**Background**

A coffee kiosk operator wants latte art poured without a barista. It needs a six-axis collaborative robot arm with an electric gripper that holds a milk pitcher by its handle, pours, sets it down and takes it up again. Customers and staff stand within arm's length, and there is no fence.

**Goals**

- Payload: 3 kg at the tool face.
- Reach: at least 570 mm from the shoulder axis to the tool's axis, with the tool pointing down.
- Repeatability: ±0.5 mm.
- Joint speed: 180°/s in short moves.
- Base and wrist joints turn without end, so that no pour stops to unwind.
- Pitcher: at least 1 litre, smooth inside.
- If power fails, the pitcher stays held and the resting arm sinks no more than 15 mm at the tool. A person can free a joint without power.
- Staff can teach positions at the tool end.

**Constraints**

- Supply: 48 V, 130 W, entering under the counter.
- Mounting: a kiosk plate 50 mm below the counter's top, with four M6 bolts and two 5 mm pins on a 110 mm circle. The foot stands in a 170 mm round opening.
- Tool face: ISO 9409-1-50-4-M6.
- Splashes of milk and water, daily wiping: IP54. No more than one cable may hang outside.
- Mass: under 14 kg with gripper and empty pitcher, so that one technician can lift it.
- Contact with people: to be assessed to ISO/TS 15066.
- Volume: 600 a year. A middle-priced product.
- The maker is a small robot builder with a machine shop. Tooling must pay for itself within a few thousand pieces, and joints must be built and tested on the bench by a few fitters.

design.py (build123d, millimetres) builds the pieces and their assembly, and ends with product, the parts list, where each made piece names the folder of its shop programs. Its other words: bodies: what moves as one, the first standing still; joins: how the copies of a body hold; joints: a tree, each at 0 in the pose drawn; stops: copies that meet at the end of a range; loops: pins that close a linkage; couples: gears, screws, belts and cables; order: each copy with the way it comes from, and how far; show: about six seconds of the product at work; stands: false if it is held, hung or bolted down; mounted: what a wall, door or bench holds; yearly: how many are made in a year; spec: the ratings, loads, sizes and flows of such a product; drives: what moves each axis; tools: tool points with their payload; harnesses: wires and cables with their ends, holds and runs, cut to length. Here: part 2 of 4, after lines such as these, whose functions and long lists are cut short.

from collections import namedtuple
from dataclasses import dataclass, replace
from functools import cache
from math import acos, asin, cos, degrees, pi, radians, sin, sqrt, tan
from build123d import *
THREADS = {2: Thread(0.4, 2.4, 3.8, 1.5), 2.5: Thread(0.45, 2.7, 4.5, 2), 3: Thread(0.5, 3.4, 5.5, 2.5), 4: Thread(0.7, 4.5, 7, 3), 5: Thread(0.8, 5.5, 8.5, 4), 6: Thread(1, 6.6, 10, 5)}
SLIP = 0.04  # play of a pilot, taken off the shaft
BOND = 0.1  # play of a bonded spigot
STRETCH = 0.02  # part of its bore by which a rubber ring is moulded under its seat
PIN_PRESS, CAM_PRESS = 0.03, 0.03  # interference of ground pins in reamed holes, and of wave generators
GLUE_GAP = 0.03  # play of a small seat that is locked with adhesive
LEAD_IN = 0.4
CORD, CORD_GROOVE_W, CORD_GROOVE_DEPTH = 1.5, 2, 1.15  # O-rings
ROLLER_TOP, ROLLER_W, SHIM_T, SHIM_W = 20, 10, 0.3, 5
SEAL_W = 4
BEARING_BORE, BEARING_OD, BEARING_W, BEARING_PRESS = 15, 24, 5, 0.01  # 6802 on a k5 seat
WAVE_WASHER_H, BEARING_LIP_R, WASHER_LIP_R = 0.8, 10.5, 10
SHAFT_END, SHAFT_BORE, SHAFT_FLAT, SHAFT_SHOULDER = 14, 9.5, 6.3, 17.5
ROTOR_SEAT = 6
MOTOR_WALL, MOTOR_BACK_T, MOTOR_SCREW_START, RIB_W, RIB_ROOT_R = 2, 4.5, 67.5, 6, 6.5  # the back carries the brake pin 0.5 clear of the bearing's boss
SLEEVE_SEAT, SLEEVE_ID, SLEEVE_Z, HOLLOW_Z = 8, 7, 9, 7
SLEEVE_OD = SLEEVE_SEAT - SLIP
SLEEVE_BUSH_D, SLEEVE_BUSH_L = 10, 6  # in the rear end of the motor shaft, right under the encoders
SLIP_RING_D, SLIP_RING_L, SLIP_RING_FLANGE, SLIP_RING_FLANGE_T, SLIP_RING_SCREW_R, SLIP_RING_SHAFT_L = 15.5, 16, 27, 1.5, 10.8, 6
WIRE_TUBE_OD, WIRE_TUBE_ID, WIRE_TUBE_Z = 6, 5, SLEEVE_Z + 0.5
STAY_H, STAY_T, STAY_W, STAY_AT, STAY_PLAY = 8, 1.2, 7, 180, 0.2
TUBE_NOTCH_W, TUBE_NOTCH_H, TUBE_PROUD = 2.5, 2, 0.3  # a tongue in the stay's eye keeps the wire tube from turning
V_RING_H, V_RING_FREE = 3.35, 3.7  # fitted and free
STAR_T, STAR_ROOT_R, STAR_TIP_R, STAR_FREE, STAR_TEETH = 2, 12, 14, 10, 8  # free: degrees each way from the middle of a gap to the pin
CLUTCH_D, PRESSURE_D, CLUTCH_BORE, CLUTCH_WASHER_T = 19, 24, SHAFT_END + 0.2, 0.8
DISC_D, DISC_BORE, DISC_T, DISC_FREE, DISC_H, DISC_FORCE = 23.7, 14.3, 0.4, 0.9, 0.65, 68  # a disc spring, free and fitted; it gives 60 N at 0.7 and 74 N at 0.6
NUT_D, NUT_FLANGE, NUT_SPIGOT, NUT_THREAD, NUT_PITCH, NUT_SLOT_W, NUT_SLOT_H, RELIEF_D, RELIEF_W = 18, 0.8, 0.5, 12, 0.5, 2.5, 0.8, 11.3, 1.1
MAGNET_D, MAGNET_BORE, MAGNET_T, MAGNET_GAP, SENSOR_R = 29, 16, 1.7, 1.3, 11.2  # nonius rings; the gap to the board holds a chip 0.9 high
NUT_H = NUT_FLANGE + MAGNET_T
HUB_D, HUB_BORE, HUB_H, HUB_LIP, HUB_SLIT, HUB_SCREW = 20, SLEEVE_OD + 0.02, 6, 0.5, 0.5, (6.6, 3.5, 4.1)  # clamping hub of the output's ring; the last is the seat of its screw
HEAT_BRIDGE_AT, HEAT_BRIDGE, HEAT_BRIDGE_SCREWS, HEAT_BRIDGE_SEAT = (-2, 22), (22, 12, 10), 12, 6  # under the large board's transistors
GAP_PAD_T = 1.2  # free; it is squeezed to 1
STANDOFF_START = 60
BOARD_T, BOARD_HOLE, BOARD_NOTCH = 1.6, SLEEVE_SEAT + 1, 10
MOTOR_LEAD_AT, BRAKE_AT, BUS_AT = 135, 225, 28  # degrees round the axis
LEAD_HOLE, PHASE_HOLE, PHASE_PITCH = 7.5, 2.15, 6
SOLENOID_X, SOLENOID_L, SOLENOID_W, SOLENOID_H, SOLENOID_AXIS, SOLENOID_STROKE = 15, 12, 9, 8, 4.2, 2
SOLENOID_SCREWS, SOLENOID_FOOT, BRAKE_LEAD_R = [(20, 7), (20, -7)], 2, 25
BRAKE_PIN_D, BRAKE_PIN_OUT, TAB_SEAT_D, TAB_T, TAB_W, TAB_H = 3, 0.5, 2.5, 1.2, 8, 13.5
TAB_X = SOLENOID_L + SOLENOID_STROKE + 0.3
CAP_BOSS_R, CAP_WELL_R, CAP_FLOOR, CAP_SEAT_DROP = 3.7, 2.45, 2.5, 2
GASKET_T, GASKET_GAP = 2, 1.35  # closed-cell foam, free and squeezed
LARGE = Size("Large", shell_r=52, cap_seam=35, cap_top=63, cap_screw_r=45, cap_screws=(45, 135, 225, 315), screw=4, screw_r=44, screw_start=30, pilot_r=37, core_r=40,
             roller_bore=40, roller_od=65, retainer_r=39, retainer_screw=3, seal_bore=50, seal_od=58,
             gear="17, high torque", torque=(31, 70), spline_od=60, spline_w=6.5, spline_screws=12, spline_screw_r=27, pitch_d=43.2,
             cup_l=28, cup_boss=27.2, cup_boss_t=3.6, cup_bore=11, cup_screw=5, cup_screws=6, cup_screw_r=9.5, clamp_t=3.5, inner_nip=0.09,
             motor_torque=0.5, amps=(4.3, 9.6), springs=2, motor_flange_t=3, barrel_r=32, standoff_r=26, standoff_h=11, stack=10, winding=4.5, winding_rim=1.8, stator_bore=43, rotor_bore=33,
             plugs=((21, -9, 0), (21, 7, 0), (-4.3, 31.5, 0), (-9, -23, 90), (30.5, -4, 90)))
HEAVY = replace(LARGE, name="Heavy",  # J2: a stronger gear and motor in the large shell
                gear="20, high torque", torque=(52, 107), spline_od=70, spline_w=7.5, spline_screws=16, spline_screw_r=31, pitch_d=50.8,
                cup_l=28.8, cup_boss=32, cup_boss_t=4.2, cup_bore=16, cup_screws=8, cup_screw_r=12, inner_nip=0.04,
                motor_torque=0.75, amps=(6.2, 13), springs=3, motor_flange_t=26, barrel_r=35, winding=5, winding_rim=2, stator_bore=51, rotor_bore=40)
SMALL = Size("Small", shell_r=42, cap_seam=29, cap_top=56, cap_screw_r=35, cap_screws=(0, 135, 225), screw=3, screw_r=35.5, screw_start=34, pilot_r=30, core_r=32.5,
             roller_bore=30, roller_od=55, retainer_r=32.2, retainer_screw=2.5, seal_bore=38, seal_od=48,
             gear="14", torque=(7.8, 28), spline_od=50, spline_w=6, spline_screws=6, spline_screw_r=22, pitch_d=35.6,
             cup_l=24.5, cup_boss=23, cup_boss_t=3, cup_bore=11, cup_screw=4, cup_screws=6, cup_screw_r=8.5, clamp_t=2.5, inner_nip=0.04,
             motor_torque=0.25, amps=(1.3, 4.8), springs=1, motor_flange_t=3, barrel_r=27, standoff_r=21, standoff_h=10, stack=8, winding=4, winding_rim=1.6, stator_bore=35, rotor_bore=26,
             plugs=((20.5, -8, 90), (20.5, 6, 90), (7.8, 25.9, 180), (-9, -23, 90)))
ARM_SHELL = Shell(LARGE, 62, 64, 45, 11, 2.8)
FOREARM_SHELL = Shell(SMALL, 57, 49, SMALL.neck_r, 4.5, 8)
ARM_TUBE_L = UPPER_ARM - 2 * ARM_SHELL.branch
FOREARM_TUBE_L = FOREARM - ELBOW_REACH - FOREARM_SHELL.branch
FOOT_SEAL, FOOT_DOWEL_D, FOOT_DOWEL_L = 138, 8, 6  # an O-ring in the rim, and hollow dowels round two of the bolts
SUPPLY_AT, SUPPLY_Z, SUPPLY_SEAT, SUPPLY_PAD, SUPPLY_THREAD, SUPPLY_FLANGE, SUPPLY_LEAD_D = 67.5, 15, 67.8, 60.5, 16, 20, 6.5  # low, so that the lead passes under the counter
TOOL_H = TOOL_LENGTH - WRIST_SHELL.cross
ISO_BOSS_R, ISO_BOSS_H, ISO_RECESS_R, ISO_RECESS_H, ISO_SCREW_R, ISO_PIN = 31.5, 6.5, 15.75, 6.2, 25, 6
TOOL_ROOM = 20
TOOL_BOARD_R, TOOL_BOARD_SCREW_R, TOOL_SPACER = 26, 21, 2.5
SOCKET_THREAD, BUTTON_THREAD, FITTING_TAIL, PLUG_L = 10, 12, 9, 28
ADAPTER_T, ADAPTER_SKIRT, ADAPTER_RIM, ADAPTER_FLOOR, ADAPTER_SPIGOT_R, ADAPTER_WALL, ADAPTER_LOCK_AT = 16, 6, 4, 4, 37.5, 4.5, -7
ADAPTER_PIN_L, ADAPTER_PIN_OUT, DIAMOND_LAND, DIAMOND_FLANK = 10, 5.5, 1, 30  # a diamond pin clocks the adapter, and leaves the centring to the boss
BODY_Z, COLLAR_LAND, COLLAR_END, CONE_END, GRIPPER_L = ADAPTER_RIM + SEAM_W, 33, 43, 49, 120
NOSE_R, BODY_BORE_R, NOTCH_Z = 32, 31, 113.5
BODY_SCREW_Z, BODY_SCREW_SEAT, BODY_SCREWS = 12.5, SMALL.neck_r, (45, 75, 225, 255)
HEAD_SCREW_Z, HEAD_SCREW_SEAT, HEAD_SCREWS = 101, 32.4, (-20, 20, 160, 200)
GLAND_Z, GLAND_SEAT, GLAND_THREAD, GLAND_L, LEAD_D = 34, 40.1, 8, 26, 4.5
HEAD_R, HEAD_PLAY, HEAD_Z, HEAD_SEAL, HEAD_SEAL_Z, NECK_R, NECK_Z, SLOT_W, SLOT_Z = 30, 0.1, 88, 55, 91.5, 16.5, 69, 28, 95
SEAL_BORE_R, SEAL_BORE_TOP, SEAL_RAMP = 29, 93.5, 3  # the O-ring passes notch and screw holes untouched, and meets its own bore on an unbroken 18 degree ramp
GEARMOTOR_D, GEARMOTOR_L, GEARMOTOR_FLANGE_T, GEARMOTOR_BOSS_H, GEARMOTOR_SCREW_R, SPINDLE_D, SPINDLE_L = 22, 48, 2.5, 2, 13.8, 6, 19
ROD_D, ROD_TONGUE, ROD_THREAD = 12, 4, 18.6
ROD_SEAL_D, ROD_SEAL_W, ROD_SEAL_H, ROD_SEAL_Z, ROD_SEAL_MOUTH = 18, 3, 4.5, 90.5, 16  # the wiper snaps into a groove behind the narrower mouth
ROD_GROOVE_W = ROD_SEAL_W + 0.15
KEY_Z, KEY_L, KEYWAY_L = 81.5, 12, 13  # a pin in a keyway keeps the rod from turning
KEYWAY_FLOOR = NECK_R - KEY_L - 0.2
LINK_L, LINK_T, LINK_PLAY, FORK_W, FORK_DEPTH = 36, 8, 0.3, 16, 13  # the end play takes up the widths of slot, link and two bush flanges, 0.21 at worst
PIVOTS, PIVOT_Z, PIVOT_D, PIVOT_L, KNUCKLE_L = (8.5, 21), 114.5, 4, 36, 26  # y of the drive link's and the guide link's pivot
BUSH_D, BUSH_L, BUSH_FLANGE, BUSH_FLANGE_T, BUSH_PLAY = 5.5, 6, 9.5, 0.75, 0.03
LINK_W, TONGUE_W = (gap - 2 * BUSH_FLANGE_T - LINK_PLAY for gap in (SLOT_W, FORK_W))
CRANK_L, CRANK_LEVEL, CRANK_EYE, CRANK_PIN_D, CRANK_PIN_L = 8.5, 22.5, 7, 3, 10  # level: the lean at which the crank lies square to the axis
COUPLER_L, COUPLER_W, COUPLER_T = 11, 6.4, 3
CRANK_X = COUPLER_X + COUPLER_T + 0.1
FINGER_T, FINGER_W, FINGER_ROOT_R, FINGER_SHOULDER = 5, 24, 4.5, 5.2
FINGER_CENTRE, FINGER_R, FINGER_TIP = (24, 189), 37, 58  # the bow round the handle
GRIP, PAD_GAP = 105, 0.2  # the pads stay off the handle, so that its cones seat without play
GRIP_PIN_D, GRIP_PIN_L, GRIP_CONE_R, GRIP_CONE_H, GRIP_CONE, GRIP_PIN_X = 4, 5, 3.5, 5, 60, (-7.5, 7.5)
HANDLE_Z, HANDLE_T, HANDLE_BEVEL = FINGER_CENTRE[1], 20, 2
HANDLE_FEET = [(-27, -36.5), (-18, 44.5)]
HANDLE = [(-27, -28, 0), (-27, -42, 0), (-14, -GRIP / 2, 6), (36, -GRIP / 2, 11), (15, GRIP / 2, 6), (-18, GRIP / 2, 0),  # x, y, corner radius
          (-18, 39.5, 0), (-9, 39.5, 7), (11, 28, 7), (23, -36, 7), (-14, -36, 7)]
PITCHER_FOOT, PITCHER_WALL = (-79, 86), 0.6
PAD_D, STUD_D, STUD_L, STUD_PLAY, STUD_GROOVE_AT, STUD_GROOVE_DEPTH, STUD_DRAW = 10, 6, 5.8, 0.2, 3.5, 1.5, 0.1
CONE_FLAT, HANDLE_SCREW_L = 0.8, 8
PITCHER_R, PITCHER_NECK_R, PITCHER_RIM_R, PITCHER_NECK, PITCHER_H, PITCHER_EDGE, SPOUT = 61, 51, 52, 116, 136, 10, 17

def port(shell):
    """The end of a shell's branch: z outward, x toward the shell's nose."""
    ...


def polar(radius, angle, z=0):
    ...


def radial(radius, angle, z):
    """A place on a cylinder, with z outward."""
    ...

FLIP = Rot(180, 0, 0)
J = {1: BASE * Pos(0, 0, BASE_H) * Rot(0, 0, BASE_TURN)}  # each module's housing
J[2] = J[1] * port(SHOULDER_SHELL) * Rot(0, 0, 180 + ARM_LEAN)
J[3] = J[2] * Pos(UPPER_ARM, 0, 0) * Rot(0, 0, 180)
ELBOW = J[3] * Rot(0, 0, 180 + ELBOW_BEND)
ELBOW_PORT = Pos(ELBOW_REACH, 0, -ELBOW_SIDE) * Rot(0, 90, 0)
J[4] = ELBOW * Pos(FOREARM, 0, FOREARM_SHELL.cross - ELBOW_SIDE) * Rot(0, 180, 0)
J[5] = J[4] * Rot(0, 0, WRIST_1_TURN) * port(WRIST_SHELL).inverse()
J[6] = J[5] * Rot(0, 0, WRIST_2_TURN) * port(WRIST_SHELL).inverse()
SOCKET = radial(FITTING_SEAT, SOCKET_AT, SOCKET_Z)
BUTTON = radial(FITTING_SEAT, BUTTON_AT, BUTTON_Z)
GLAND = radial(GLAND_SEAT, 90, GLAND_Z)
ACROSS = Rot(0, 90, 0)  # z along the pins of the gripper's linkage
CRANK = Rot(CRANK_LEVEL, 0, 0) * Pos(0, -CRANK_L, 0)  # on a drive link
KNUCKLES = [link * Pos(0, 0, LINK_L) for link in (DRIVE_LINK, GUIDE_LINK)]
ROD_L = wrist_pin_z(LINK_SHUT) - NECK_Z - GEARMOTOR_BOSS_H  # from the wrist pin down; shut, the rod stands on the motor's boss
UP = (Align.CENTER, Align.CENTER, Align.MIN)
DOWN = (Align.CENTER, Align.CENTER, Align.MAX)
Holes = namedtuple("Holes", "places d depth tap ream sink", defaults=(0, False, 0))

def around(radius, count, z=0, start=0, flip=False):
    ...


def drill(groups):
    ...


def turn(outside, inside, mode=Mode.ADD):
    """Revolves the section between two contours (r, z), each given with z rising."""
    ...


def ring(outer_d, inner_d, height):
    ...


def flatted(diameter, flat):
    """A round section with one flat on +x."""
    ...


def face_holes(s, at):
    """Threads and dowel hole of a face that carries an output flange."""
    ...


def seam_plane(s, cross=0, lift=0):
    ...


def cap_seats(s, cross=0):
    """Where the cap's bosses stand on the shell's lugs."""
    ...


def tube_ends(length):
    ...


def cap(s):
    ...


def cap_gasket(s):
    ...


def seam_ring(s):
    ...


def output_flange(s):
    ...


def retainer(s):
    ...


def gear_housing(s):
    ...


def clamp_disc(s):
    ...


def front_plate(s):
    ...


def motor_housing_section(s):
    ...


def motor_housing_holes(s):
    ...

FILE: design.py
def rib_outline(s):
    """Round a wide stator the flange is cut away to four ribs, which take long screws."""
    wall_r = s.gear_r + MOTOR_WALL
    reach = wall_r + RIB_ROOT_R
    spread = degrees(asin((RIB_W / 2 + RIB_ROOT_R) / reach))
    roots = [polar(reach, side * spread).position for side in (-1, 1)]
    with BuildSketch() as outline:
        with BuildSketch(mode=Mode.PRIVATE) as rib:
            Polygon((0, 0), *[(root.X, root.Y) for root in roots], align=None)
            with Locations(*roots):
                Circle(RIB_ROOT_R, mode=Mode.SUBTRACT)
        Circle(wall_r)
        with PolarLocations(0, 4, MOTOR_SCREW_START):
            add(rib.sketch)
    return outline.sketch


def motor_housing(s):
    with BuildPart() as housing:
        turn(*motor_housing_section(s))
        if s.wide:
            extrude(rib_outline(s), s.board_z, mode=Mode.INTERSECT)
        drill(motor_housing_holes(s))
    return housing.part


def motor_shaft_section(s, stock=0):
    end, seat, shoulder, rotor = SHAFT_END / 2, (BEARING_BORE + BEARING_PRESS) / 2 + stock, SHAFT_SHOULDER / 2, (s.rotor_bore - GLUE_GAP) / 2
    cam_top, front_top, rotor_z = s.plate_z - 0.3, s.motor_z + BEARING_W, s.stack_z - 2
    seat_top, bush_z = shaft_flats(s)[1][0], s.shaft_top - SLEEVE_BUSH_L
    return ([(end + stock, s.spline_z, LEAD_IN + stock), (end + stock, cam_top), (seat, cam_top, 0.2), (seat, front_top), (shoulder, front_top), (shoulder, rotor_z - 1.2), (rotor + 1, rotor_z - 1.2), (rotor + 1, rotor_z),
             (rotor + stock, rotor_z), (rotor + stock, rotor_z + ROTOR_SEAT, LEAD_IN + stock), (shoulder, rotor_z + ROTOR_SEAT), (shoulder, s.rear_z), (seat, s.rear_z), (seat, seat_top, 0.2), (end, seat_top),
             (end, s.nut_seat_z), (NUT_THREAD / 2, s.nut_seat_z), (NUT_THREAD / 2, s.shaft_top, 0.2)],
            [(SHAFT_BORE / 2, s.spline_z), (SHAFT_BORE / 2, bush_z), (SLEEVE_BUSH_D / 2 - stock, bush_z), (SLEEVE_BUSH_D / 2 - stock, s.shaft_top, 0.3 + stock)])


def shaft_flats(s):
    """From and to: under the wave generator, and under the brake's washers."""
    return [(s.spline_z, s.plate_z - 0.3), (s.clutch_z - 0.2, s.shaft_top)]


def motor_shaft(s):
    with BuildPart() as shaft:
        turn(*motor_shaft_section(s))
        add(Pos(0, 0, s.nut_seat_z) * ring(BEARING_BORE, RELIEF_D, RELIEF_W), mode=Mode.SUBTRACT)
        for low, high in shaft_flats(s):
            with Locations((SHAFT_FLAT, 0, low)):
                Box(2, SHAFT_END, high - low, align=(Align.MIN, Align.CENTER, Align.MIN), mode=Mode.SUBTRACT)
    return shaft.part


def cable_sleeve(s):
    """Turns with the output and carries its encoder ring."""
    return ring(SLEEVE_OD, SLEEVE_ID, s.sleeve_top - SLEEVE_Z)


def wire_tube_mouths(s):
    return [Holes([end * FLIP for end in tube_ends(s.wire_tube_l)], WIRE_TUBE_ID, 1, sink=WIRE_TUBE_ID + 0.6)]


def wire_tube(s):
    """Stands still with the board inside the sleeve; it guards the bus, holds the slip ring's rotor, and comes out with the slip ring."""
    with BuildPart() as guard:
        add(ring(WIRE_TUBE_OD, WIRE_TUBE_ID, s.wire_tube_l))
        drill(wire_tube_mouths(s))
        with Locations((WIRE_TUBE_OD / 2, 0, s.wire_tube_l)):
            Box(WIRE_TUBE_OD, TUBE_NOTCH_W, TUBE_NOTCH_H, align=DOWN, mode=Mode.SUBTRACT)
    return guard.part


def make_tube_stay():
    near, far = SMALL.standoff_r, LARGE.standoff_r
    with BuildPart() as stay:
        with BuildSketch():
            with Locations((far / 2, 0)):
                SlotCenterToCenter(far, STAY_W)
            Circle(WIRE_TUBE_OD / 2 + 2.5)
            Circle((WIRE_TUBE_OD + STAY_PLAY) / 2, mode=Mode.SUBTRACT)
            with Locations((WIRE_TUBE_ID / 2 - STAY_PLAY, 0)):
                Rectangle(2, TUBE_NOTCH_W - STAY_PLAY, align=(Align.MIN, Align.CENTER))
            with Locations(((near + far) / 2, 0)):
                SlotCenterToCenter(far - near, THREADS[2.5].clear, mode=Mode.SUBTRACT)
        extrude(amount=STAY_T)
    return stay.part


HUB_SCREW_SEAT = Pos(HUB_SCREW) * Rot(-90, 0, 0)
HUB_STEP_X = HUB_SCREW[0] - THREADS[2].head / 2 - 0.3


def encoder_hub_section():
    seat, lip_z = (MAGNET_BORE - GLUE_GAP) / 2, HUB_H - HUB_LIP
    return ([(seat, 0, 0.3), (seat, MAGNET_T), (HUB_D / 2, MAGNET_T), (HUB_D / 2, HUB_H)],
            [(HUB_BORE / 2, 0, 0.3), (HUB_BORE / 2, lip_z), (SLEEVE_ID / 2, lip_z), (SLEEVE_ID / 2, HUB_H)])


def encoder_hub_holes():
    return [Holes([HUB_SCREW_SEAT], 2.2, HUB_SCREW[1]), Holes([HUB_SCREW_SEAT], 2, 12.5, 9)]


def make_encoder_hub():
    """Carries the output's ring. Its lip stands on the ground end of the cable sleeve and sets the air gap; a jaw, cut free above the ring, clamps it."""
    with BuildPart() as hub:
        turn(*encoder_hub_section())
        Box(HUB_D, HUB_SLIT, HUB_H, align=(Align.MIN, Align.CENTER, Align.MIN), mode=Mode.SUBTRACT)
        with Locations((0, 0, MAGNET_T)):
            Box(2 * HUB_D, HUB_D, HUB_SLIT, align=(Align.CENTER, Align.MIN, Align.MIN), mode=Mode.SUBTRACT)
        with Locations((HUB_STEP_X, HUB_SCREW[1], 0)):
            Box(HUB_D, HUB_D, HUB_H, align=Align.MIN, mode=Mode.SUBTRACT)
        drill(encoder_hub_holes())
    return hub.part


def clutch_nut_section():
    seat = (MAGNET_BORE - GLUE_GAP) / 2
    return ([(SHAFT_END / 2, -NUT_SPIGOT), (SHAFT_END / 2, 0), (NUT_D / 2, 0), (NUT_D / 2, NUT_FLANGE), (seat, NUT_FLANGE), (seat, NUT_H, 0.3)],
            [(NUT_THREAD / 2, -NUT_SPIGOT), (NUT_THREAD / 2, NUT_H)])


def make_clutch_nut():
    """Holds the brake's springs down, and carries the motor's ring, which unscrews with it."""
    with BuildPart() as nut:
        turn(*clutch_nut_section())
        with Locations((0, 0, NUT_H)):
            Box(NUT_D, NUT_SLOT_W, NUT_SLOT_H, align=DOWN, mode=Mode.SUBTRACT)
    return nut.part


def heat_bridge_screws(z):
    return around(HEAT_BRIDGE_SCREWS / 2, 2, z)


def heat_bridge_holes():
    top = HEAT_BRIDGE[2]
    return [Holes(heat_bridge_screws(top), THREADS[2.5].clear, top + 0.5), Holes(heat_bridge_screws(top), THREADS[2.5].head + 0.3, top - HEAT_BRIDGE_SEAT)]


def make_heat_bridge():
    """Leads the transistors' heat from a gap pad into the motor housing, on which it is bedded in paste."""
    with BuildPart() as block:
        Box(*HEAT_BRIDGE, align=UP)
        drill(heat_bridge_holes())
    return block.part


def make_brake_star():
    """Each flank is undercut so that it lies along the pin that it meets, and cannot drive it out."""
    apex, reach = -BRAKE_PIN_D / 2 / sin(radians(STAR_FREE)), 2 * STAR_TIP_R
    with BuildPart() as star:
        with BuildSketch():
            Circle(STAR_TIP_R)
            with PolarLocations(0, STAR_TEETH, BRAKE_AT):
                Polygon((apex, 0), *[(apex + reach, side * reach * tan(radians(STAR_FREE))) for side in (-1, 1)], align=None, mode=Mode.SUBTRACT)
            Circle(STAR_ROOT_R)
            Circle(CLUTCH_BORE / 2, mode=Mode.SUBTRACT)
            fillet(vertices().filter_by(lambda v: abs(Vector(v).length - STAR_ROOT_R) < 0.01 and abs(v.Y) > 0.01), 0.5)
        extrude(amount=STAR_T)
    return star.part


def washer_bore():
    return flatted(CLUTCH_BORE, SHAFT_FLAT + 0.1)


def clutch_washer(diameter):
    with BuildPart() as washer:
        Cylinder(diameter / 2, CLUTCH_WASHER_T, align=UP)
        extrude(washer_bore(), CLUTCH_WASHER_T, mode=Mode.SUBTRACT)
    return washer.part


def make_friction_washer():
    return clutch_washer(CLUTCH_D)


def make_pressure_washer():
    return clutch_washer(PRESSURE_D)


def release_tab_blank():
    with BuildSketch() as blank:
        with Locations((3, 0)):
            RectangleRounded(TAB_H + 3, TAB_W, 2, align=(Align.MAX, Align.CENTER))
    return blank.sketch


def release_tab_holes():
    return [Holes([Pos(0, 0, TAB_T)], TAB_SEAT_D - PIN_PRESS, TAB_T + 1, ream=True)]


def make_release_tab():
    """Stands up through the board's notch; with the cap off, a finger pulls it outward to free the joint."""
    with BuildPart() as tab:
        extrude(release_tab_blank(), TAB_T)
        drill(release_tab_holes())
    return tab.part


def drive_board(s):
    with BuildPart() as board:
        with BuildSketch():
            Circle(s.board_r)
            Circle(BOARD_HOLE / 2, mode=Mode.SUBTRACT)
            with Locations(*[polar(s.cap_screw_r, a) for a in s.cap_screws], polar(s.board_r + 2, BUS_AT)):  # cap bosses, bus wires
                Circle(BOARD_NOTCH / 2, mode=Mode.SUBTRACT)
            for angle, radius in ((MOTOR_LEAD_AT, s.lead_r + 2), (BRAKE_AT, BRAKE_LEAD_R + 3)):  # leads come up here
                with Locations(polar(radius + 10, angle)):
                    SlotCenterToCenter(20, BOARD_NOTCH - 1, mode=Mode.SUBTRACT)
            with PolarLocations(s.standoff_r, 3, STANDOFF_START):
                Circle(THREADS[2.5].clear / 2, mode=Mode.SUBTRACT)
        extrude(amount=BOARD_T)
    return board.part


def make_large_cap():
    return cap(LARGE)


def make_small_cap():
    return cap(SMALL)


def make_large_cap_gasket():
    return cap_gasket(LARGE)


def make_small_cap_gasket():
    return cap_gasket(SMALL)


def make_large_seam_ring():
    return seam_ring(LARGE)


def make_small_seam_ring():
    return seam_ring(SMALL)


def make_large_output_flange():
    return output_flange(LARGE)


def make_heavy_output_flange():
    return output_flange(HEAVY)


def make_small_output_flange():
    return output_flange(SMALL)


def make_large_retainer():
    return retainer(LARGE)


def make_small_retainer():
    return retainer(SMALL)


def make_large_gear_housing():
    return gear_housing(LARGE)


def make_heavy_gear_housing():
    return gear_housing(HEAVY)


def make_small_gear_housing():
    return gear_housing(SMALL)


def make_large_clamp_disc():
    return clamp_disc(LARGE)


def make_heavy_clamp_disc():
    return clamp_disc(HEAVY)


def make_small_clamp_disc():
    return clamp_disc(SMALL)


def make_large_front_plate():
    return front_plate(LARGE)


def make_heavy_front_plate():
    return front_plate(HEAVY)


def make_small_front_plate():
    return front_plate(SMALL)


def make_large_motor_housing():
    return motor_housing(LARGE)


def make_heavy_motor_housing():
    return motor_housing(HEAVY)


def make_small_motor_housing():
    return motor_housing(SMALL)


def make_large_motor_shaft():
    return motor_shaft(LARGE)


def make_heavy_motor_shaft():
    return motor_shaft(HEAVY)


def make_small_motor_shaft():
    return motor_shaft(SMALL)


def make_large_cable_sleeve():
    return cable_sleeve(LARGE)


def make_heavy_cable_sleeve():
    return cable_sleeve(HEAVY)


def make_small_cable_sleeve():
    return cable_sleeve(SMALL)


def make_large_wire_tube():
    return wire_tube(LARGE)


def make_heavy_wire_tube():
    return wire_tube(HEAVY)


def make_small_wire_tube():
    return wire_tube(SMALL)


def make_large_drive_board():
    with BuildPart() as board:
        add(drive_board(LARGE))
        with Locations(LARGE.plugs[2][:2]), GridLocations(PHASE_PITCH, 0, 3, 1):  # plated, for the motor's leads
            Hole(PHASE_HOLE / 2)
    return board.part


def make_small_drive_board():
    with BuildPart() as board:
        add(drive_board(SMALL))
        with Locations(Pos(SMALL.plugs[2][:2]) * Pos(-7.18, 0)), GridLocations(0, 5, 1, 2):  # pegs of the motor's Nano-Fit socket
            Hole(0.85)
    return board.part


# ---- Bought pieces of a joint module
def roller_race(s):
    """Radius of the rollers' circle, half their diagonal, and their height."""
    return (s.roller_bore + s.roller_od) / 4, 2.7, ROLLER_W / 2


def roller_outer_ring(s):
    p, h, c = roller_race(s)
    with BuildPart() as outer:
        turn([(s.roller_od / 2, 0, 0.5), (s.roller_od / 2, ROLLER_W, 0.5)], [(p + 0.25, 0), (p + 0.25, c - h + 0.2), (p + h + 0.05, c), (p + 0.25, c + h - 0.2), (p + 0.25, ROLLER_W)])
    return outer.part


def roller_inner_ring(s):
    p, h, c = roller_race(s)
    with BuildPart() as inner:  # the row of crossed rollers is one ridge on this ring
        turn([(p - 0.25, 0), (p - 0.25, c - h), (p, c - h), (p + h, c), (p, c + h), (p - 0.25, c + h), (p - 0.25, ROLLER_W)], [(s.roller_bore / 2, 0, 0.5), (s.roller_bore / 2, ROLLER_W, 0.5)])
    return inner.part


def lip_seal(s):
    lip, back = s.seal_bore / 2, s.seal_od / 2
    with BuildPart() as seal:
        turn([(back, 0), (back, SEAL_W, 0.3)], [(lip + 0.8, 0), (lip, SEAL_W - 1), (lip + 0.4, SEAL_W - 0.3), (lip + 1.2, SEAL_W - 0.3), (lip + 1.8, 1.2), (back - 1.2, 1.2), (back - 1.2, SEAL_W)])
    return seal.part


def circular_spline(s):
    with BuildPart() as spline:  # the fine teeth of the gear set are drawn as smooth faces
        turn([(s.gear_r - 0.005, 0, 0.5), (s.gear_r - 0.005, s.spline_w, 0.5)], [(0.501 * s.pitch_d, 0), (0.501 * s.pitch_d, s.spline_w)])
        with PolarLocations(s.spline_screw_r, s.spline_screws):
            Hole(1.75)
    return spline.part


def flexspline(s):
    r, t, boss = 0.4965 * s.pitch_d, 0.012 * s.pitch_d, s.cup_boss / 2
    teeth_z = s.cup_l - s.spline_w
    with BuildPart() as cup:
        turn([(boss, 0), (boss, t / 2), (r - 4 * t, t / 2), (r - t / 2, 4 * t), (r - t / 2, teeth_z - t), (r, teeth_z), (r, s.cup_l)],
             [(s.cup_bore / 2, 0), (s.cup_bore / 2, s.cup_boss_t), (boss, s.cup_boss_t), (boss, 1.5 * t), (r - 4.5 * t, 1.5 * t), (r - 1.5 * t, 4.5 * t), (r - 1.5 * t, s.cup_l)])
        with PolarLocations(s.cup_screw_r, s.cup_screws):
            Hole(s.cup_screw / 2 + 0.25)
    return cup.part


def wave_generator(s):
    race, ball, top = 0.41 * s.pitch_d, 0.028 * s.pitch_d, s.spline_w - 0.3
    with BuildPart() as cam:  # oval cam and thin ball bearing as one round piece
        turn([(0.475 * s.pitch_d, 0, 0.3), (0.475 * s.pitch_d, top), (race + ball, top), (race + ball, top - 1), (race - ball, top - 1), (race - ball, top)], [(0, 0), (0, top)])
        extrude(flatted(SHAFT_END - CAM_PRESS, SHAFT_FLAT), top, mode=Mode.SUBTRACT)
    return cam.part


def stator(s):
    with BuildPart() as stack:
        add(ring(s.spline_od - GLUE_GAP, s.stator_bore, s.stack))
        with PolarLocations(s.stator_bore / 2, 18):
            Box(2.4, 1.2, s.stack, align=UP, mode=Mode.SUBTRACT)
    return stack.part


def windings(s):
    outer, inner = s.gear_r - s.winding_rim, s.stator_bore / 2 + 1.3
    with BuildPart() as coils:
        turn([(outer, -s.winding, 1.2), (outer, 0)], [(inner, -s.winding, 1.2), (inner, 0)])
        turn([(outer, s.stack), (outer, s.stack + s.winding, 1.2)], [(inner, s.stack), (inner, s.stack + s.winding, 1.2)])
    return coils.part


def rotor(s):
    with BuildPart() as magnets:
        add(ring(s.stator_bore - 1.2, s.rotor_bore, s.stack + 4))
        with PolarLocations(s.stator_bore / 2, 20):
            Box(4, 0.5, s.stack + 4, align=UP, mode=Mode.SUBTRACT)
    return magnets.part


def make_large_roller_outer_ring():
    return roller_outer_ring(LARGE)


def make_small_roller_outer_ring():
    return roller_outer_ring(SMALL)


def make_large_roller_inner_ring():
    return roller_inner_ring(LARGE)


def make_small_roller_inner_ring():
    return roller_inner_ring(SMALL)


def make_large_lip_seal():
    return lip_seal(LARGE)


def make_small_lip_seal():
    return lip_seal(SMALL)


def make_large_circular_spline():
    return circular_spline(LARGE)


def make_heavy_circular_spline():
    return circular_spline(HEAVY)


def make_small_circular_spline():
    return circular_spline(SMALL)


def make_large_flexspline():
    return flexspline(LARGE)


def make_heavy_flexspline():
    return flexspline(HEAVY)


def make_small_flexspline():
    return flexspline(SMALL)


def make_large_wave_generator():
    return wave_generator(LARGE)


def make_heavy_wave_generator():
    return wave_generator(HEAVY)


def make_small_wave_generator():
    return wave_generator(SMALL)


def make_large_stator():
    return stator(LARGE)


def make_heavy_stator():
    return stator(HEAVY)


def make_small_stator():
    return stator(SMALL)


def make_large_windings():
    return windings(LARGE)


def make_heavy_windings():
    return windings(HEAVY)


def make_small_windings():
    return windings(SMALL)


def make_large_rotor():
    return rotor(LARGE)


def make_heavy_rotor():
    return rotor(HEAVY)


def make_small_rotor():
    return rotor(SMALL)


def make_bearing_inner_ring():
    with BuildPart() as inner:
        turn([(8.95, 0), (8.95, 1.5), (8.4, 1.5), (8.4, BEARING_W - 1.5), (8.95, BEARING_W - 1.5), (8.95, BEARING_W)], [(BEARING_BORE / 2, 0, 0.3), (BEARING_BORE / 2, BEARING_W, 0.3)])
    return inner.part


def make_bearing_outer_ring():
    side = [(10.4, 0), (10.4, 0.3), (9, 0.3), (9, 1.53), (8.43, 1.53)]  # a shield, and the row of balls as one ridge
    with BuildPart() as outer:
        turn([(BEARING_OD / 2, 0, 0.3), (BEARING_OD / 2, BEARING_W, 0.3)], side + [(r, BEARING_W - z) for r, z in side[::-1]])
    return outer.part


def make_wave_washer():
    return ring(BEARING_OD - 0.4, 2 * WASHER_LIP_R + 0.6, WAVE_WASHER_H)  # a flat ring of its working height


def make_brake_spring():
    """At its free height: the rim of the lowest one stands into the washer that it presses."""
    with BuildPart() as spring:
        turn([(DISC_D / 2, 0), (DISC_D / 2, DISC_T)], [(DISC_BORE / 2, DISC_FREE - DISC_T), (DISC_BORE / 2, DISC_FREE)])
    return spring.part


def shim_sizes(s):
    """Outside, bore and mean thickness."""
    return {"outer shim": (s.roller_od - 0.2, s.roller_od - 2 * SHIM_W, SHIM_T), "inner shim": (s.roller_bore + 5.6, s.roller_bore + 0.2, SHIM_T),
            "brake shim": (CLUTCH_D, CLUTCH_BORE, s.brake_shim_t)}


def make_shim(piece, s):
    return ring(*shim_sizes(s)[piece])


def make_gap_pad():
    with BuildPart() as pad:
        Box(*HEAT_BRIDGE[:2], GAP_PAD_T, align=DOWN)
    return pad.part


def make_encoder_magnet():
    return ring(MAGNET_D, MAGNET_BORE, MAGNET_T)


def make_sleeve_bush():
    with BuildPart() as bush:
        turn([(SLEEVE_BUSH_D / 2, 0, 0.3), (SLEEVE_BUSH_D / 2, SLEEVE_BUSH_L)], [(SLEEVE_SEAT / 2, 0, 0.3), (SLEEVE_SEAT / 2, SLEEVE_BUSH_L)])
    return bush.part


def make_slip_ring():
    body, flange, boss, shaft, top = SLIP_RING_D / 2, SLIP_RING_FLANGE / 2, (SLEEVE_ID - BOND) / 2, WIRE_TUBE_ID / 2, SLEEVE_Z - HOLLOW_Z
    with BuildPart() as capsule:
        turn([(body, -SLIP_RING_L, 0.5), (body, -SLIP_RING_FLANGE_T), (flange, -SLIP_RING_FLANGE_T), (flange, 0), (boss, 0), (boss, top, 0.3)],
             [(0, -SLIP_RING_L), (0, -7.05), (3.55, -7.05), (3.55, -3.95), (shaft, -3.95), (shaft, top)])
        with PolarLocations(SLIP_RING_SCREW_R, 2, 90):
            Hole(THREADS[2].clear / 2)
    return capsule.part


def make_slip_ring_rotor():
    shaft, top = (WIRE_TUBE_ID - BOND) / 2, SLEEVE_Z - HOLLOW_Z + SLIP_RING_SHAFT_L
    with BuildPart() as spindle:
        turn([(3.5, -7), (3.5, -4), (shaft, -4), (shaft, top, 0.3)], [(0, -7), (0, top)])
    return spindle.part


def make_v_ring():
    """Sits on the cable sleeve; its lip runs on the motor shaft's end and keeps the gear's grease out of the hollow shaft."""
    bore = SLEEVE_OD / 2 * (1 - 2 * STRETCH)
    with BuildPart() as seal:
        turn([(6.3, 0), (6.3, 1.9), (5, 2.1), (6.2, V_RING_FREE - 0.6), (6.1, V_RING_FREE)], [(bore, 0), (bore, 2.4), (5.5, V_RING_FREE)])
    return seal.part


PLUNGER_AXIS = Pos(SOLENOID_X, 0, SOLENOID_AXIS) * Rot(0, 90, 0)


def make_solenoid():
    with BuildPart() as frame:
        with Locations((SOLENOID_X, 0, 0)):
            Box(SOLENOID_L, SOLENOID_W, SOLENOID_H, align=(Align.MIN, Align.CENTER, Align.MIN))
        with BuildSketch():
            with Locations((SOLENOID_SCREWS[0][0], 0)):
                SlotCenterToCenter(2 * SOLENOID_SCREWS[0][1], 5.4, rotation=90)
        extrude(amount=SOLENOID_FOOT)
        with Locations(*SOLENOID_SCREWS):
            Hole(THREADS[2.5].clear / 2)
        with Locations(PLUNGER_AXIS):
            Cylinder(BRAKE_PIN_D / 2 + 0.03, SOLENOID_L, align=UP, mode=Mode.SUBTRACT)
            with Locations((0, 0, 3)):
                Cylinder(2.55, 5 + SOLENOID_STROKE, align=UP, mode=Mode.SUBTRACT)
    return frame.part


def make_brake_pin():
    """The solenoid's hardened plunger, pulled clear of the star. The slipping star loads it with 75 N at most."""
    with BuildPart() as plunger:
        with Locations(PLUNGER_AXIS):
            for z, radius, length in ((-BRAKE_PIN_OUT, BRAKE_PIN_D / 2, TAB_X + BRAKE_PIN_OUT), (3 + SOLENOID_STROKE, 2.5, 5), (TAB_X, TAB_SEAT_D / 2, TAB_T)):
                with Locations((0, 0, z)):
                    Cylinder(radius, length, align=UP)
    return plunger.part


# ---- Tool end
def tool_housing_section():
    body_h, floor = TOOL_H - ISO_BOSS_H, TOOL_H - ISO_RECESS_H
    return ([(SMALL.neck_r, 0, LEAD_IN), (SMALL.neck_r, body_h, LEAD_IN), (ISO_BOSS_R - 0.01, body_h), (ISO_BOSS_R - 0.01, TOOL_H, 1)],
            [(SMALL.pilot_r, 0, LEAD_IN), (SMALL.pilot_r, TOOL_ROOM), (0, TOOL_ROOM), (0, floor), (ISO_RECESS_R, floor), (ISO_RECESS_R, TOOL_H, 1)])


def tool_housing_holes():
    return face_holes(SMALL, FLIP) + [Holes(around(TOOL_BOARD_SCREW_R, 3, TOOL_ROOM, flip=True), 2.5, 6.5, 5),
                                      Holes(around(ISO_SCREW_R, 4, TOOL_H, 45), 6, 11.2, 9.6), Holes([Pos(ISO_SCREW_R, 0, TOOL_H)], ISO_PIN + 0.01, ISO_RECESS_H, ream=True)]


def make_tool_housing():
    with BuildPart() as housing:
        turn(*tool_housing_section())
        drill(tool_housing_holes())
        for place, thread in ((SOCKET, SOCKET_THREAD), (BUTTON, BUTTON_THREAD)):
            with Locations(place):
                Cylinder(thread / 2 + 2.5, 3, align=UP, mode=Mode.SUBTRACT)
                Cylinder(thread / 2, 13, align=DOWN, mode=Mode.SUBTRACT)
    return housing.part


def make_tool_board():
    with BuildPart() as board:
        Cylinder(TOOL_BOARD_R, BOARD_T, align=UP)
        with PolarLocations(TOOL_BOARD_SCREW_R, 3):
            Hole(THREADS[2.5].clear / 2)
    return board.part


def make_tool_socket():
    with BuildPart() as socket:  # M8 circular connector
        turn([(SOCKET_THREAD / 2, -FITTING_TAIL), (SOCKET_THREAD / 2, 0), (6.5, 0), (6.5, 2, 0.4)], [(0, -FITTING_TAIL), (0, -4), (4, -4), (4, 2)])
    return socket.part


def make_plug_ring():
    with BuildPart() as coupling:
        turn([(4, -3, 0.4), (4, 2), (5, 2), (5, 7)], [(0, -3), (0, 7)])
        with Locations(*around(5, 16, 2)):
            Box(0.6, 0.6, 5, align=UP, mode=Mode.SUBTRACT)
    return coupling.part


def make_plug_body():
    with BuildPart() as grip:
        turn([(6.2, 7, 0.8), (6.2, 14), (5.6, 15), (5.4, 21), (4.2, PLUG_L, 0.5)], [(0, 7), (0, PLUG_L)])
    return grip.part


def make_teach_button():
    with BuildPart() as button:
        turn([(BUTTON_THREAD / 2, -FITTING_TAIL), (BUTTON_THREAD / 2, 0), (8, 0), (8, 2.6, 1)], [(0, -FITTING_TAIL), (0, 0.5), (5.6, 0.5), (5.6, 1.35), (5, 1.35), (5, 2.6)])
    return button.part


def make_button_cap():
    with BuildPart() as key:
        turn([(5.5, 0.5), (5.5, 1.3), (4.9, 1.3), (4.9, 3.6, 0.6)], [(0, 0.5), (0, 3.6)])
    return key.part


def make_supply_gland():
    lead = SUPPLY_LEAD_D / 2
    with BuildPart() as gland:  # with the first few millimetres of its lead
        turn([(SUPPLY_THREAD / 2, -FITTING_TAIL), (SUPPLY_THREAD / 2, 0), (SUPPLY_FLANGE / 2, 0), (SUPPLY_FLANGE / 2, 3, 0.4), (8, 3), (8, 12, 2), (lead, 12), (lead, 16)], [(0, -FITTING_TAIL), (0, 16)])
    return gland.part


# ---- Gripper
def body_screws(radius):
    return [radial(radius, a, BODY_SCREW_Z) for a in BODY_SCREWS]


def head_screws(radius):
    return [radial(radius, a, HEAD_SCREW_Z) for a in HEAD_SCREWS]

def adapter_section():
    pilot, room = ADAPTER_SPIGOT_R - SLIP / 2, ADAPTER_SPIGOT_R - ADAPTER_WALL
    return ([(SMALL.neck_r, -ADAPTER_SKIRT, LEAD_IN), (SMALL.neck_r, ADAPTER_RIM), (SMALL.flange_r, ADAPTER_RIM), (SMALL.flange_r, BODY_Z), (pilot, BODY_Z), (pilot, ADAPTER_T, 0.6)],
            [(ISO_BOSS_R + 0.01, -ADAPTER_SKIRT, LEAD_IN), (ISO_BOSS_R + 0.01, 0), (18, 0), (18, ADAPTER_FLOOR), (room, ADAPTER_FLOOR), (room, ADAPTER_T)])


def adapter_holes():
    through, skirt = ADAPTER_FLOOR + 1, SMALL.neck_r - ISO_BOSS_R
    return [Holes(around(ISO_SCREW_R, 4, ADAPTER_FLOOR, 45), THREADS[6].clear, through), Holes([Pos(ISO_SCREW_R, 0, ADAPTER_FLOOR)], ISO_PIN - PIN_PRESS, through, ream=True),
            Holes(body_screws(ADAPTER_SPIGOT_R), 3, ADAPTER_WALL + 2.5, ADAPTER_WALL + 1.5),
            Holes([radial(SMALL.neck_r, ADAPTER_LOCK_AT, -ADAPTER_SKIRT / 2)], 3, skirt + 2.5, skirt + 1.5)]


def make_gripper_adapter():
    with BuildPart() as adapter:
        turn(*adapter_section())
        drill(adapter_holes())
    return adapter.part


def make_adapter_dowel():
    """The head is relieved along x, which points away from the flange's axis; its two lands take the torque."""
    r, land = ISO_PIN / 2, DIAMOND_LAND / 2
    waist = land + r * tan(radians(DIAMOND_FLANK))
    with BuildPart() as pin:
        add(make_pin(ISO_PIN, ADAPTER_PIN_L))
        with BuildSketch():
            Circle(ISO_PIN)
            Polygon((waist, 0), (land, r), (-land, r), (-waist, 0), (-land, -r), (land, -r), align=None, mode=Mode.SUBTRACT)
            Rectangle(DIAMOND_LAND, 3 * r, mode=Mode.SUBTRACT)
        extrude(amount=ADAPTER_PIN_OUT, mode=Mode.SUBTRACT)
    return pin.part


def gripper_body_section():
    return ([(SMALL.neck_r, BODY_Z, 0.3), (SMALL.neck_r, COLLAR_LAND), (SMALL.neck_r - 0.45, COLLAR_END), (NOSE_R + 1.3, CONE_END), (NOSE_R, GRIPPER_L, 0.6)],
            [(ADAPTER_SPIGOT_R, BODY_Z, 0.3), (ADAPTER_SPIGOT_R, COLLAR_END - 0.5), (BODY_BORE_R, CONE_END - 1), (BODY_BORE_R, HEAD_Z - 4), (SEAL_BORE_R - 1, HEAD_Z - 2),
             (SEAL_BORE_R - 1, HEAD_Z), (SEAL_BORE_R, HEAD_Z), (SEAL_BORE_R, SEAL_BORE_TOP), (HEAD_R, SEAL_BORE_TOP + SEAL_RAMP), (HEAD_R, GRIPPER_L, 0.5)])


def gripper_body_holes():
    return [Holes(places, THREADS[3].clear, 4.5, sink=6.8) for places in (body_screws(BODY_SCREW_SEAT), head_screws(HEAD_SCREW_SEAT))]


def make_gripper_body():
    with BuildPart() as body:
        turn(*gripper_body_section())
        with Locations((0, 0, NOTCH_Z)):
            Box(SLOT_W, 3 * NOSE_R, GRIPPER_L, align=UP, mode=Mode.SUBTRACT)
        drill(gripper_body_holes())
        with Locations(GLAND):
            Cylinder(GLAND_THREAD / 2 + 2.5, 3, align=UP, mode=Mode.SUBTRACT)
            Cylinder(GLAND_THREAD / 2, 5, align=DOWN, mode=Mode.SUBTRACT)
    return body.part


def gripper_head_section():
    r, land, step_z, mouth = HEAD_R - HEAD_PLAY / 2, SEAL_BORE_R - HEAD_PLAY, SEAL_BORE_TOP + 0.3, ROD_SEAL_MOUTH / 2
    return ([(NECK_R, NECK_Z, LEAD_IN), (NECK_R, HEAD_Z), (land, HEAD_Z, LEAD_IN), (land, step_z), (r, step_z + SEAL_RAMP), (r, GRIPPER_L)],
            [(ROD_D / 2, NECK_Z, 0.3), (ROD_D / 2, ROD_SEAL_Z), (mouth, ROD_SEAL_Z), (mouth, SLOT_Z - LEAD_IN), (mouth + 2, SLOT_Z - LEAD_IN + 2), (mouth + 2, GRIPPER_L)])


def pivot_holes():
    return Holes([Pos(PIVOT_L / 2, side * y, PIVOT_Z) * ACROSS for side in (1, -1) for y in PIVOTS], PIVOT_D - PIN_PRESS, PIVOT_L + 7, ream=True)


def gripper_head_holes():
    return [Holes(head_screws(HEAD_R), 3, 8, 6.8), Holes(around(GEARMOTOR_SCREW_R, 3, NECK_Z, 30, flip=True), 2.5, 7.5, 6.3),
            Holes([radial(NECK_R, 0, KEY_Z)], CRANK_PIN_D - PIN_PRESS, KEY_L, ream=True)]


def make_gripper_head():
    with BuildPart() as head:
        turn(*gripper_head_section())
        add(Pos(0, 0, HEAD_SEAL_Z - CORD_GROOVE_W / 2) * ring(2 * HEAD_R, 2 * (SEAL_BORE_R - CORD_GROOVE_DEPTH), CORD_GROOVE_W), mode=Mode.SUBTRACT)
        with Locations((0, 0, ROD_SEAL_Z)):
            Cylinder(ROD_SEAL_D / 2, ROD_GROOVE_W, align=UP, mode=Mode.SUBTRACT)
        with Locations((0, 0, SLOT_Z)):
            Box(SLOT_W, 3 * HEAD_R, GRIPPER_L, align=UP, mode=Mode.SUBTRACT)
        with Locations(*pivot_holes().places):
            Cylinder(PIVOT_D / 2 + 1, HEAD_R, align=UP, mode=Mode.SUBTRACT)
        drill([pivot_holes()] + gripper_head_holes())
    return head.part


def push_rod_holes():
    return [Holes([Pos(0, 0, -ROD_L) * FLIP], SPINDLE_D, ROD_THREAD + 2, ROD_THREAD), Holes([Pos(ROD_TONGUE / 2, 0, 0) * ACROSS], CRANK_PIN_D - PIN_PRESS, ROD_TONGUE + 1, ream=True)]


def keyway_outline():
    with BuildSketch(Plane.YZ.offset(KEYWAY_FLOOR)) as keyway:
        with Locations((0, KEYWAY_L / 2 - 1.5 - ROD_L)):
            SlotOverall(KEYWAY_L + 3, CRANK_PIN_D + 0.1, rotation=90)
    return keyway.sketch


def push_rod_section():
    r = (ROD_D - SLIP) / 2
    return [(r, -ROD_L, 0.8), (r, CRANK_EYE / 2)], [(0, -ROD_L), (0, CRANK_EYE / 2)]


def make_push_rod():
    """The spindle's nut; its origin is the wrist pin."""
    with BuildPart() as rod:
        turn(*push_rod_section())
        with Locations(*around(ROD_TONGUE / 2, 2, -CRANK_EYE / 2)):
            Box(ROD_D, ROD_D, ROD_D, align=(Align.MIN, Align.CENTER, Align.MIN), mode=Mode.SUBTRACT)
        extrude(keyway_outline(), ROD_D, mode=Mode.SUBTRACT)
        drill(push_rod_holes())
    return rod.part


def coupler_blank():
    with BuildSketch() as blank:
        SlotCenterToCenter(COUPLER_L, COUPLER_W)
    return blank.sketch


def coupler_holes():
    return [Holes(around(COUPLER_L / 2, 2, COUPLER_T), CRANK_PIN_D + BUSH_PLAY, COUPLER_T + 1, ream=True)]


def make_coupler():
    with BuildPart() as coupler:
        extrude(coupler_blank(), COUPLER_T)
        drill(coupler_holes())
    return coupler.part


def link_outline(cranked):
    """In y and z, from the pivot in the head."""
    with BuildSketch(Plane.YZ) as side:
        with Locations((0, LINK_L / 2)):
            SlotCenterToCenter(LINK_L, LINK_T, rotation=90)
        if cranked:
            with PolarLocations(CRANK_L / 2, 1, 180 + CRANK_LEVEL):
                SlotCenterToCenter(CRANK_L, CRANK_EYE)
            fillet([vertices().sort_by_distance(corner)[0] for corner in ((-LINK_T / 2, 2), (-0.5, -LINK_T / 2))], 4.2)
    return side.sketch


def link_holes(cranked):
    face = Pos(-LINK_W / 2, 0, 0) * ACROSS * FLIP
    return [Holes([face], BUSH_D, LINK_W + 1, ream=True), Holes([Pos(0, 0, LINK_L) * face], PIVOT_D - PIN_PRESS, LINK_W + 1, ream=True),
            *[Holes([CRANK * Pos(CRANK_X, 0, 0) * ACROSS * FLIP], CRANK_PIN_D - PIN_PRESS, LINK_W / 2 - CRANK_X + 1, ream=True)] * cranked]


def link(cranked):
    with BuildPart() as bar:
        extrude(link_outline(False), LINK_W / 2, both=True)
        if cranked:
            extrude(Pos(CRANK_X, 0, 0) * link_outline(True), LINK_W / 2 - CRANK_X)
        with Locations((0, 0, LINK_L - FORK_DEPTH)):
            Box(FORK_W, 2 * LINK_T, LINK_L, align=UP, mode=Mode.SUBTRACT)
        drill(link_holes(cranked))
    return bar.part


def make_drive_link():
    return link(cranked=True)


def make_guide_link():
    return link(cranked=False)


def bush_places(at, width):
    return [at * Rot(0, -90 * side, 0) * Pos(0, 0, -width / 2) for side in (1, -1)]


def make_link_bush():
    top = BUSH_L - BUSH_FLANGE_T
    with BuildPart() as bush:
        turn([(BUSH_FLANGE / 2, -BUSH_FLANGE_T), (BUSH_FLANGE / 2, 0), (BUSH_D / 2, 0), (BUSH_D / 2, top, 0.3)], [((PIVOT_D + BUSH_PLAY) / 2, z) for z in (-BUSH_FLANGE_T, top)])
    return bush.part


def make_rod_seal():
    rod, back = (ROD_D - SLIP) / 2, ROD_SEAL_D / 2
    with BuildPart() as seal:
        turn([(back, 0, 0.3), (back, ROD_SEAL_W), (ROD_SEAL_MOUTH / 2 - 0.1, ROD_SEAL_W), (rod + 0.6, ROD_SEAL_H)], [(rod + 0.8, 0), (rod + 0.6, ROD_SEAL_W - 0.5), (rod - 0.3, ROD_SEAL_H - 0.7), (rod - 0.3, ROD_SEAL_H)])
    return seal.part


def make_gearmotor():
    body, boss, bore = GEARMOTOR_D / 2, (ROD_D - SLIP) / 2, SPINDLE_D / 2 + 0.02
    with BuildPart() as motor:
        turn([(body, -GEARMOTOR_L, 1), (body, -GEARMOTOR_FLANGE_T), (NECK_R, -GEARMOTOR_FLANGE_T), (NECK_R, 0), (boss, 0), (boss, GEARMOTOR_BOSS_H, 0.3)],
             [(0, -GEARMOTOR_L), (0, -9.05), (4.55, -9.05), (4.55, -6.95), (bore, -6.95), (bore, GEARMOTOR_BOSS_H)])
        drill([Holes(around(GEARMOTOR_SCREW_R, 3, 0, 30), THREADS[2.5].clear, GEARMOTOR_FLANGE_T)])
    return motor.part


def make_gearmotor_shaft():
    with BuildPart() as spindle:
        turn([(4.5, -9), (4.5, -7), (SPINDLE_D / 2, -7), (SPINDLE_D / 2, SPINDLE_L, 0.6)], [(0, -9), (0, SPINDLE_L)])
    return spindle.part


def finger_outline():
    """In the gripper's y and z: a root round the two knuckles, and a bow with a flat pad."""
    def bow(radius, angle):
        return FINGER_CENTRE[0] + radius * cos(radians(angle)), FINGER_CENTRE[1] + radius * sin(radians(angle))

    inner, (first, second) = FINGER_R - FINGER_T, (knuckle.position for knuckle in KNUCKLES)
    toe, heel, sole = first.Y - FINGER_ROOT_R, second.Y + FINGER_ROOT_R, first.Z - FINGER_ROOT_R
    pad, ankle = degrees(acos((GRIP / 2 + PAD_GAP - FINGER_CENTRE[0]) / inner)), bow(FINGER_R, -degrees(acos((heel - FINGER_CENTRE[0]) / FINGER_R)))
    corners = [(toe, sole), (heel, sole), ankle]
    with BuildSketch() as side:
        with BuildLine():
            Polyline(bow(inner, -90), (toe, FINGER_CENTRE[1] - inner), *corners)
            RadiusArc(ankle, bow(FINGER_R, FINGER_TIP), -FINGER_R)
            Line(bow(FINGER_R, FINGER_TIP), bow(inner, FINGER_TIP))
            RadiusArc(bow(inner, FINGER_TIP), bow(inner, pad), inner)
            Line(bow(inner, pad), bow(inner, -pad))
            RadiusArc(bow(inner, -pad), bow(inner, -90), inner)
        make_face()
        fillet([side.vertices().sort_by_distance(corner)[0] for corner in corners], 4.2)
    return side.sketch


def finger_holes():
    return [Holes([Pos(FINGER_W / 2, 0, 0) * knuckle * ACROSS for knuckle in KNUCKLES], BUSH_D, FINGER_W, ream=True), Holes(GRIP_SEATS, 3, GRIP_CONE_H + 0.5)]


GRIP_SEATS = [Pos(x, GRIP / 2, HANDLE_Z) * Rot(90, 0, 0) for x in GRIP_PIN_X]
GRIP_SEAT_DEPTH = GRIP_CONE_R / tan(radians(GRIP_CONE / 2))
TONGUE_TOP = KNUCKLES[0].position.Z + FINGER_SHOULDER


def make_finger():
    with BuildPart() as finger:
        extrude(Plane.YZ * finger_outline(), FINGER_W / 2, both=True)
        with Locations(*around(TONGUE_W / 2, 2, TONGUE_TOP)):
            Box(FINGER_W, GRIP, FINGER_W, align=(Align.MIN, Align.CENTER, Align.MAX), mode=Mode.SUBTRACT)
        drill(finger_holes())
        with Locations(*GRIP_SEATS):
            Cone(0, GRIP_CONE_R, GRIP_SEAT_DEPTH, align=DOWN, mode=Mode.SUBTRACT)
    return finger.part


def make_gland():
    with BuildPart() as gland:
        spring = [(r, 11 + 3 * k + z) for k in range(5) for r, z in ((3.2, 0), (3.9, 1.5))]
        turn([(GLAND_THREAD / 2, -6), (GLAND_THREAD / 2, 0), (5, 0), (5, 10, 1), *spring, (3.2, GLAND_L)], [(LEAD_D / 2, -6), (LEAD_D / 2, GLAND_L)])
        with BuildSketch():
            RegularPolygon(5.5, 6, major_radius=False)
            Circle(GLAND_THREAD / 2, mode=Mode.SUBTRACT)
        extrude(amount=3)
    return gland.part


# ---- Pitcher
def handle_outline():
    with BuildSketch() as side:
        Polygon(*[corner[:2] for corner in HANDLE], align=None)
        for x, y, radius in HANDLE:
            if radius:
                fillet(side.vertices().sort_by_distance((x, y))[0], radius)
    return side.sketch


GRIP_PINS = [Pos(x, side * GRIP / 2, 0) * Rot(-90 * side, 0, 0) for x in GRIP_PIN_X for side in (1, -1)]
HANDLE_PADS = [Pos(x, y, 0) * Rot(0, -90, 0) for x, y in HANDLE_FEET]
HANDLE_SCREWS = [Pos(x + STUD_GROOVE_AT + STUD_DRAW, y, -HANDLE_T / 2) * FLIP for x, y in HANDLE_FEET]  # on the side that faces the gripper


def handle_holes():
    return [Holes(GRIP_PINS, GRIP_PIN_D - PIN_PRESS, GRIP_PIN_L + 1, ream=True), Holes(HANDLE_PADS, STUD_D + STUD_PLAY, STUD_L + 0.2),
            Holes(HANDLE_SCREWS, 3, HANDLE_T / 2, HANDLE_SCREW_L + 1)]


def make_handle():
    with BuildPart() as handle:
        extrude(handle_outline(), HANDLE_T / 2, both=True)
        chamfer(handle.faces().filter_by(Axis.Z).edges(), HANDLE_BEVEL)
        drill(handle_holes())
    return handle.part


def make_grip_pin():
    tip = GRIP_CONE_R * (1 - GRIP_CONE_H / GRIP_SEAT_DEPTH)
    with BuildPart() as pin:
        turn([(GRIP_PIN_D / 2, -GRIP_PIN_L, LEAD_IN), (GRIP_PIN_D / 2, 0), (GRIP_CONE_R, 0), (tip, GRIP_CONE_H)], [(0, -GRIP_PIN_L), (0, GRIP_CONE_H)])
    return pin.part


def pitcher_body(inset):
    top = PITCHER_H + inset
    with BuildPart() as body:
        with BuildSketch(Plane.XZ) as section:
            Polygon((0, inset), (PITCHER_R - inset, inset), (PITCHER_R - inset, 30), (PITCHER_NECK_R - inset, PITCHER_NECK), (PITCHER_RIM_R - inset, top), (0, top), align=None)
            for height, radius in ((inset, PITCHER_EDGE - inset), (30, 150 - inset), (PITCHER_NECK, 80 + inset)):
                fillet(section.vertices().sort_by_distance((PITCHER_R, height))[0], radius)
        revolve(axis=Axis.Z)
        for z, tip, half in ((45, PITCHER_R - 5, 30), (top, PITCHER_RIM_R + SPOUT, 24)):  # spout
            with BuildSketch(Plane.XY.offset(z)) as vee:
                Polygon((-tip + 1.7 * inset, 0), (-40, -half + 1.2 * inset), (-40, half - 1.2 * inset), align=None)
                fillet(vee.vertices().sort_by(Axis.X)[0], 4 - inset)
        loft()
    return body.part


def make_pitcher():
    r, groove = STUD_D / 2, [(STUD_D / 2 - STUD_GROOVE_DEPTH * (not side), side * STUD_GROOVE_DEPTH - STUD_GROOVE_AT) for side in (-1, 0, 1)]
    with BuildPart() as stud:
        turn([(r, -STUD_L, LEAD_IN), *groove, (r, 0), (PAD_D / 2, 0), (PAD_D / 2, PAD_D / 2)], [(0, -STUD_L), (0, PAD_D / 2)])
    with BuildPart() as pitcher:
        stand = Pos(*PITCHER_FOOT) * Rot(90, 0, 0)
        add(stand * pitcher_body(0))
        with Locations(*HANDLE_PADS):
            add(stud.part)
        add(stand * pitcher_body(PITCHER_WALL), mode=Mode.SUBTRACT)  # smooth and unbroken inside
    return pitcher.part


# ---- Standard parts
@cache
def make_screw(d, length, head="cap"):
    """ISO 4762 cap, ISO 10642 countersunk, ISO 4026 set or ISO 4027 cone-point screw."""
    r, tip = d / 2, (d / 2, -length, 0.12 * d)
    outside, key = {"cap": ([tip, (r, 0), (THREADS[d].head / 2, 0), (THREADS[d].head / 2, d, 0.1 * d)], THREADS[d].key),
                    "cone": ([(CONE_FLAT / 2, -length), (r, r - CONE_FLAT / 2 - length), (r, 0)], r),
                    "countersunk": ([tip, (r, -0.62 * d), (1.12 * d, 0)], 2 * d / 3),
                    "set": ([tip, (r, 0)], r)}[head]
    top = outside[-1][1]
    with BuildPart() as screw:
        turn(outside, [(0, -length), (0, top)])
        with BuildSketch(Plane.XY.offset(top)):
            RegularPolygon(key / 2, 6, major_radius=False)
        extrude(amount=-0.45 * d, mode=Mode.SUBTRACT)
    return screw.part


@cache
def make_pin(d, length):
    with BuildPart() as pin:
        turn([(d / 2, 0, 0.1 * d), (d / 2, length, 0.1 * d)], [(0, 0), (0, length)])
    return pin.part


def make_o_ring(bore):
    with BuildPart() as seal:
        Torus((bore + CORD) / 2, CORD / 2)
    return seal.part


def make_foot_dowel():
    with BuildPart() as dowel:
        turn([(FOOT_DOWEL_D / 2, 0, 0.3), (FOOT_DOWEL_D / 2, FOOT_DOWEL_L, 0.3)], [(3.2, 0), (3.2, FOOT_DOWEL_L)])
    return dowel.part


def make_standoff(d, flats, length, stud, thread):
    with BuildPart() as standoff:
        with BuildSketch():
            RegularPolygon(flats / 2, 6, major_radius=False)
        extrude(amount=length)
        Cylinder(d / 2, stud, align=DOWN)
        drill([Holes([Pos(0, 0, length)], d, thread)])
    return standoff.part


# ---- Places of the copies
SIZE = {1: LARGE, 2: HEAVY, 3: LARGE, 4: SMALL, 5: SMALL, 6: SMALL}
# These pieces go by the size of the gear; the others in lower case go by the size of the shell
BY_GEAR = ("output flange", "gear housing", "clamp disc", "front plate", "motor housing", "motor shaft", "cable sleeve", "wire tube", "brake shim", "motor screw",
           "circular spline", "flexspline", "wave generator", "stator", "windings", "rotor")
TUBES = [(J[2] * port(ARM_SHELL), ARM_SHELL, ARM_TUBE_L, 4), (ELBOW * ELBOW_PORT, FOREARM_SHELL, FOREARM_TUBE_L, 5)]  # the last is the set screws' length


def up(z):
    return [Pos(0, 0, z)]


# Each piece of a joint: the part of the joint that carries it, and its places there
JOINT_PIECES = {
    "cap": ("housing", lambda s, shell: up(shell.cross)),
    "cap gasket": ("housing", lambda s, shell: [seam_plane(s, shell.cross, (GASKET_GAP - GASKET_T) / 2).location]),
    "Cap screw": ("housing", lambda s, shell: [seat * Pos(0, 0, CAP_FLOOR) for seat in cap_seats(s, shell.cross)]),
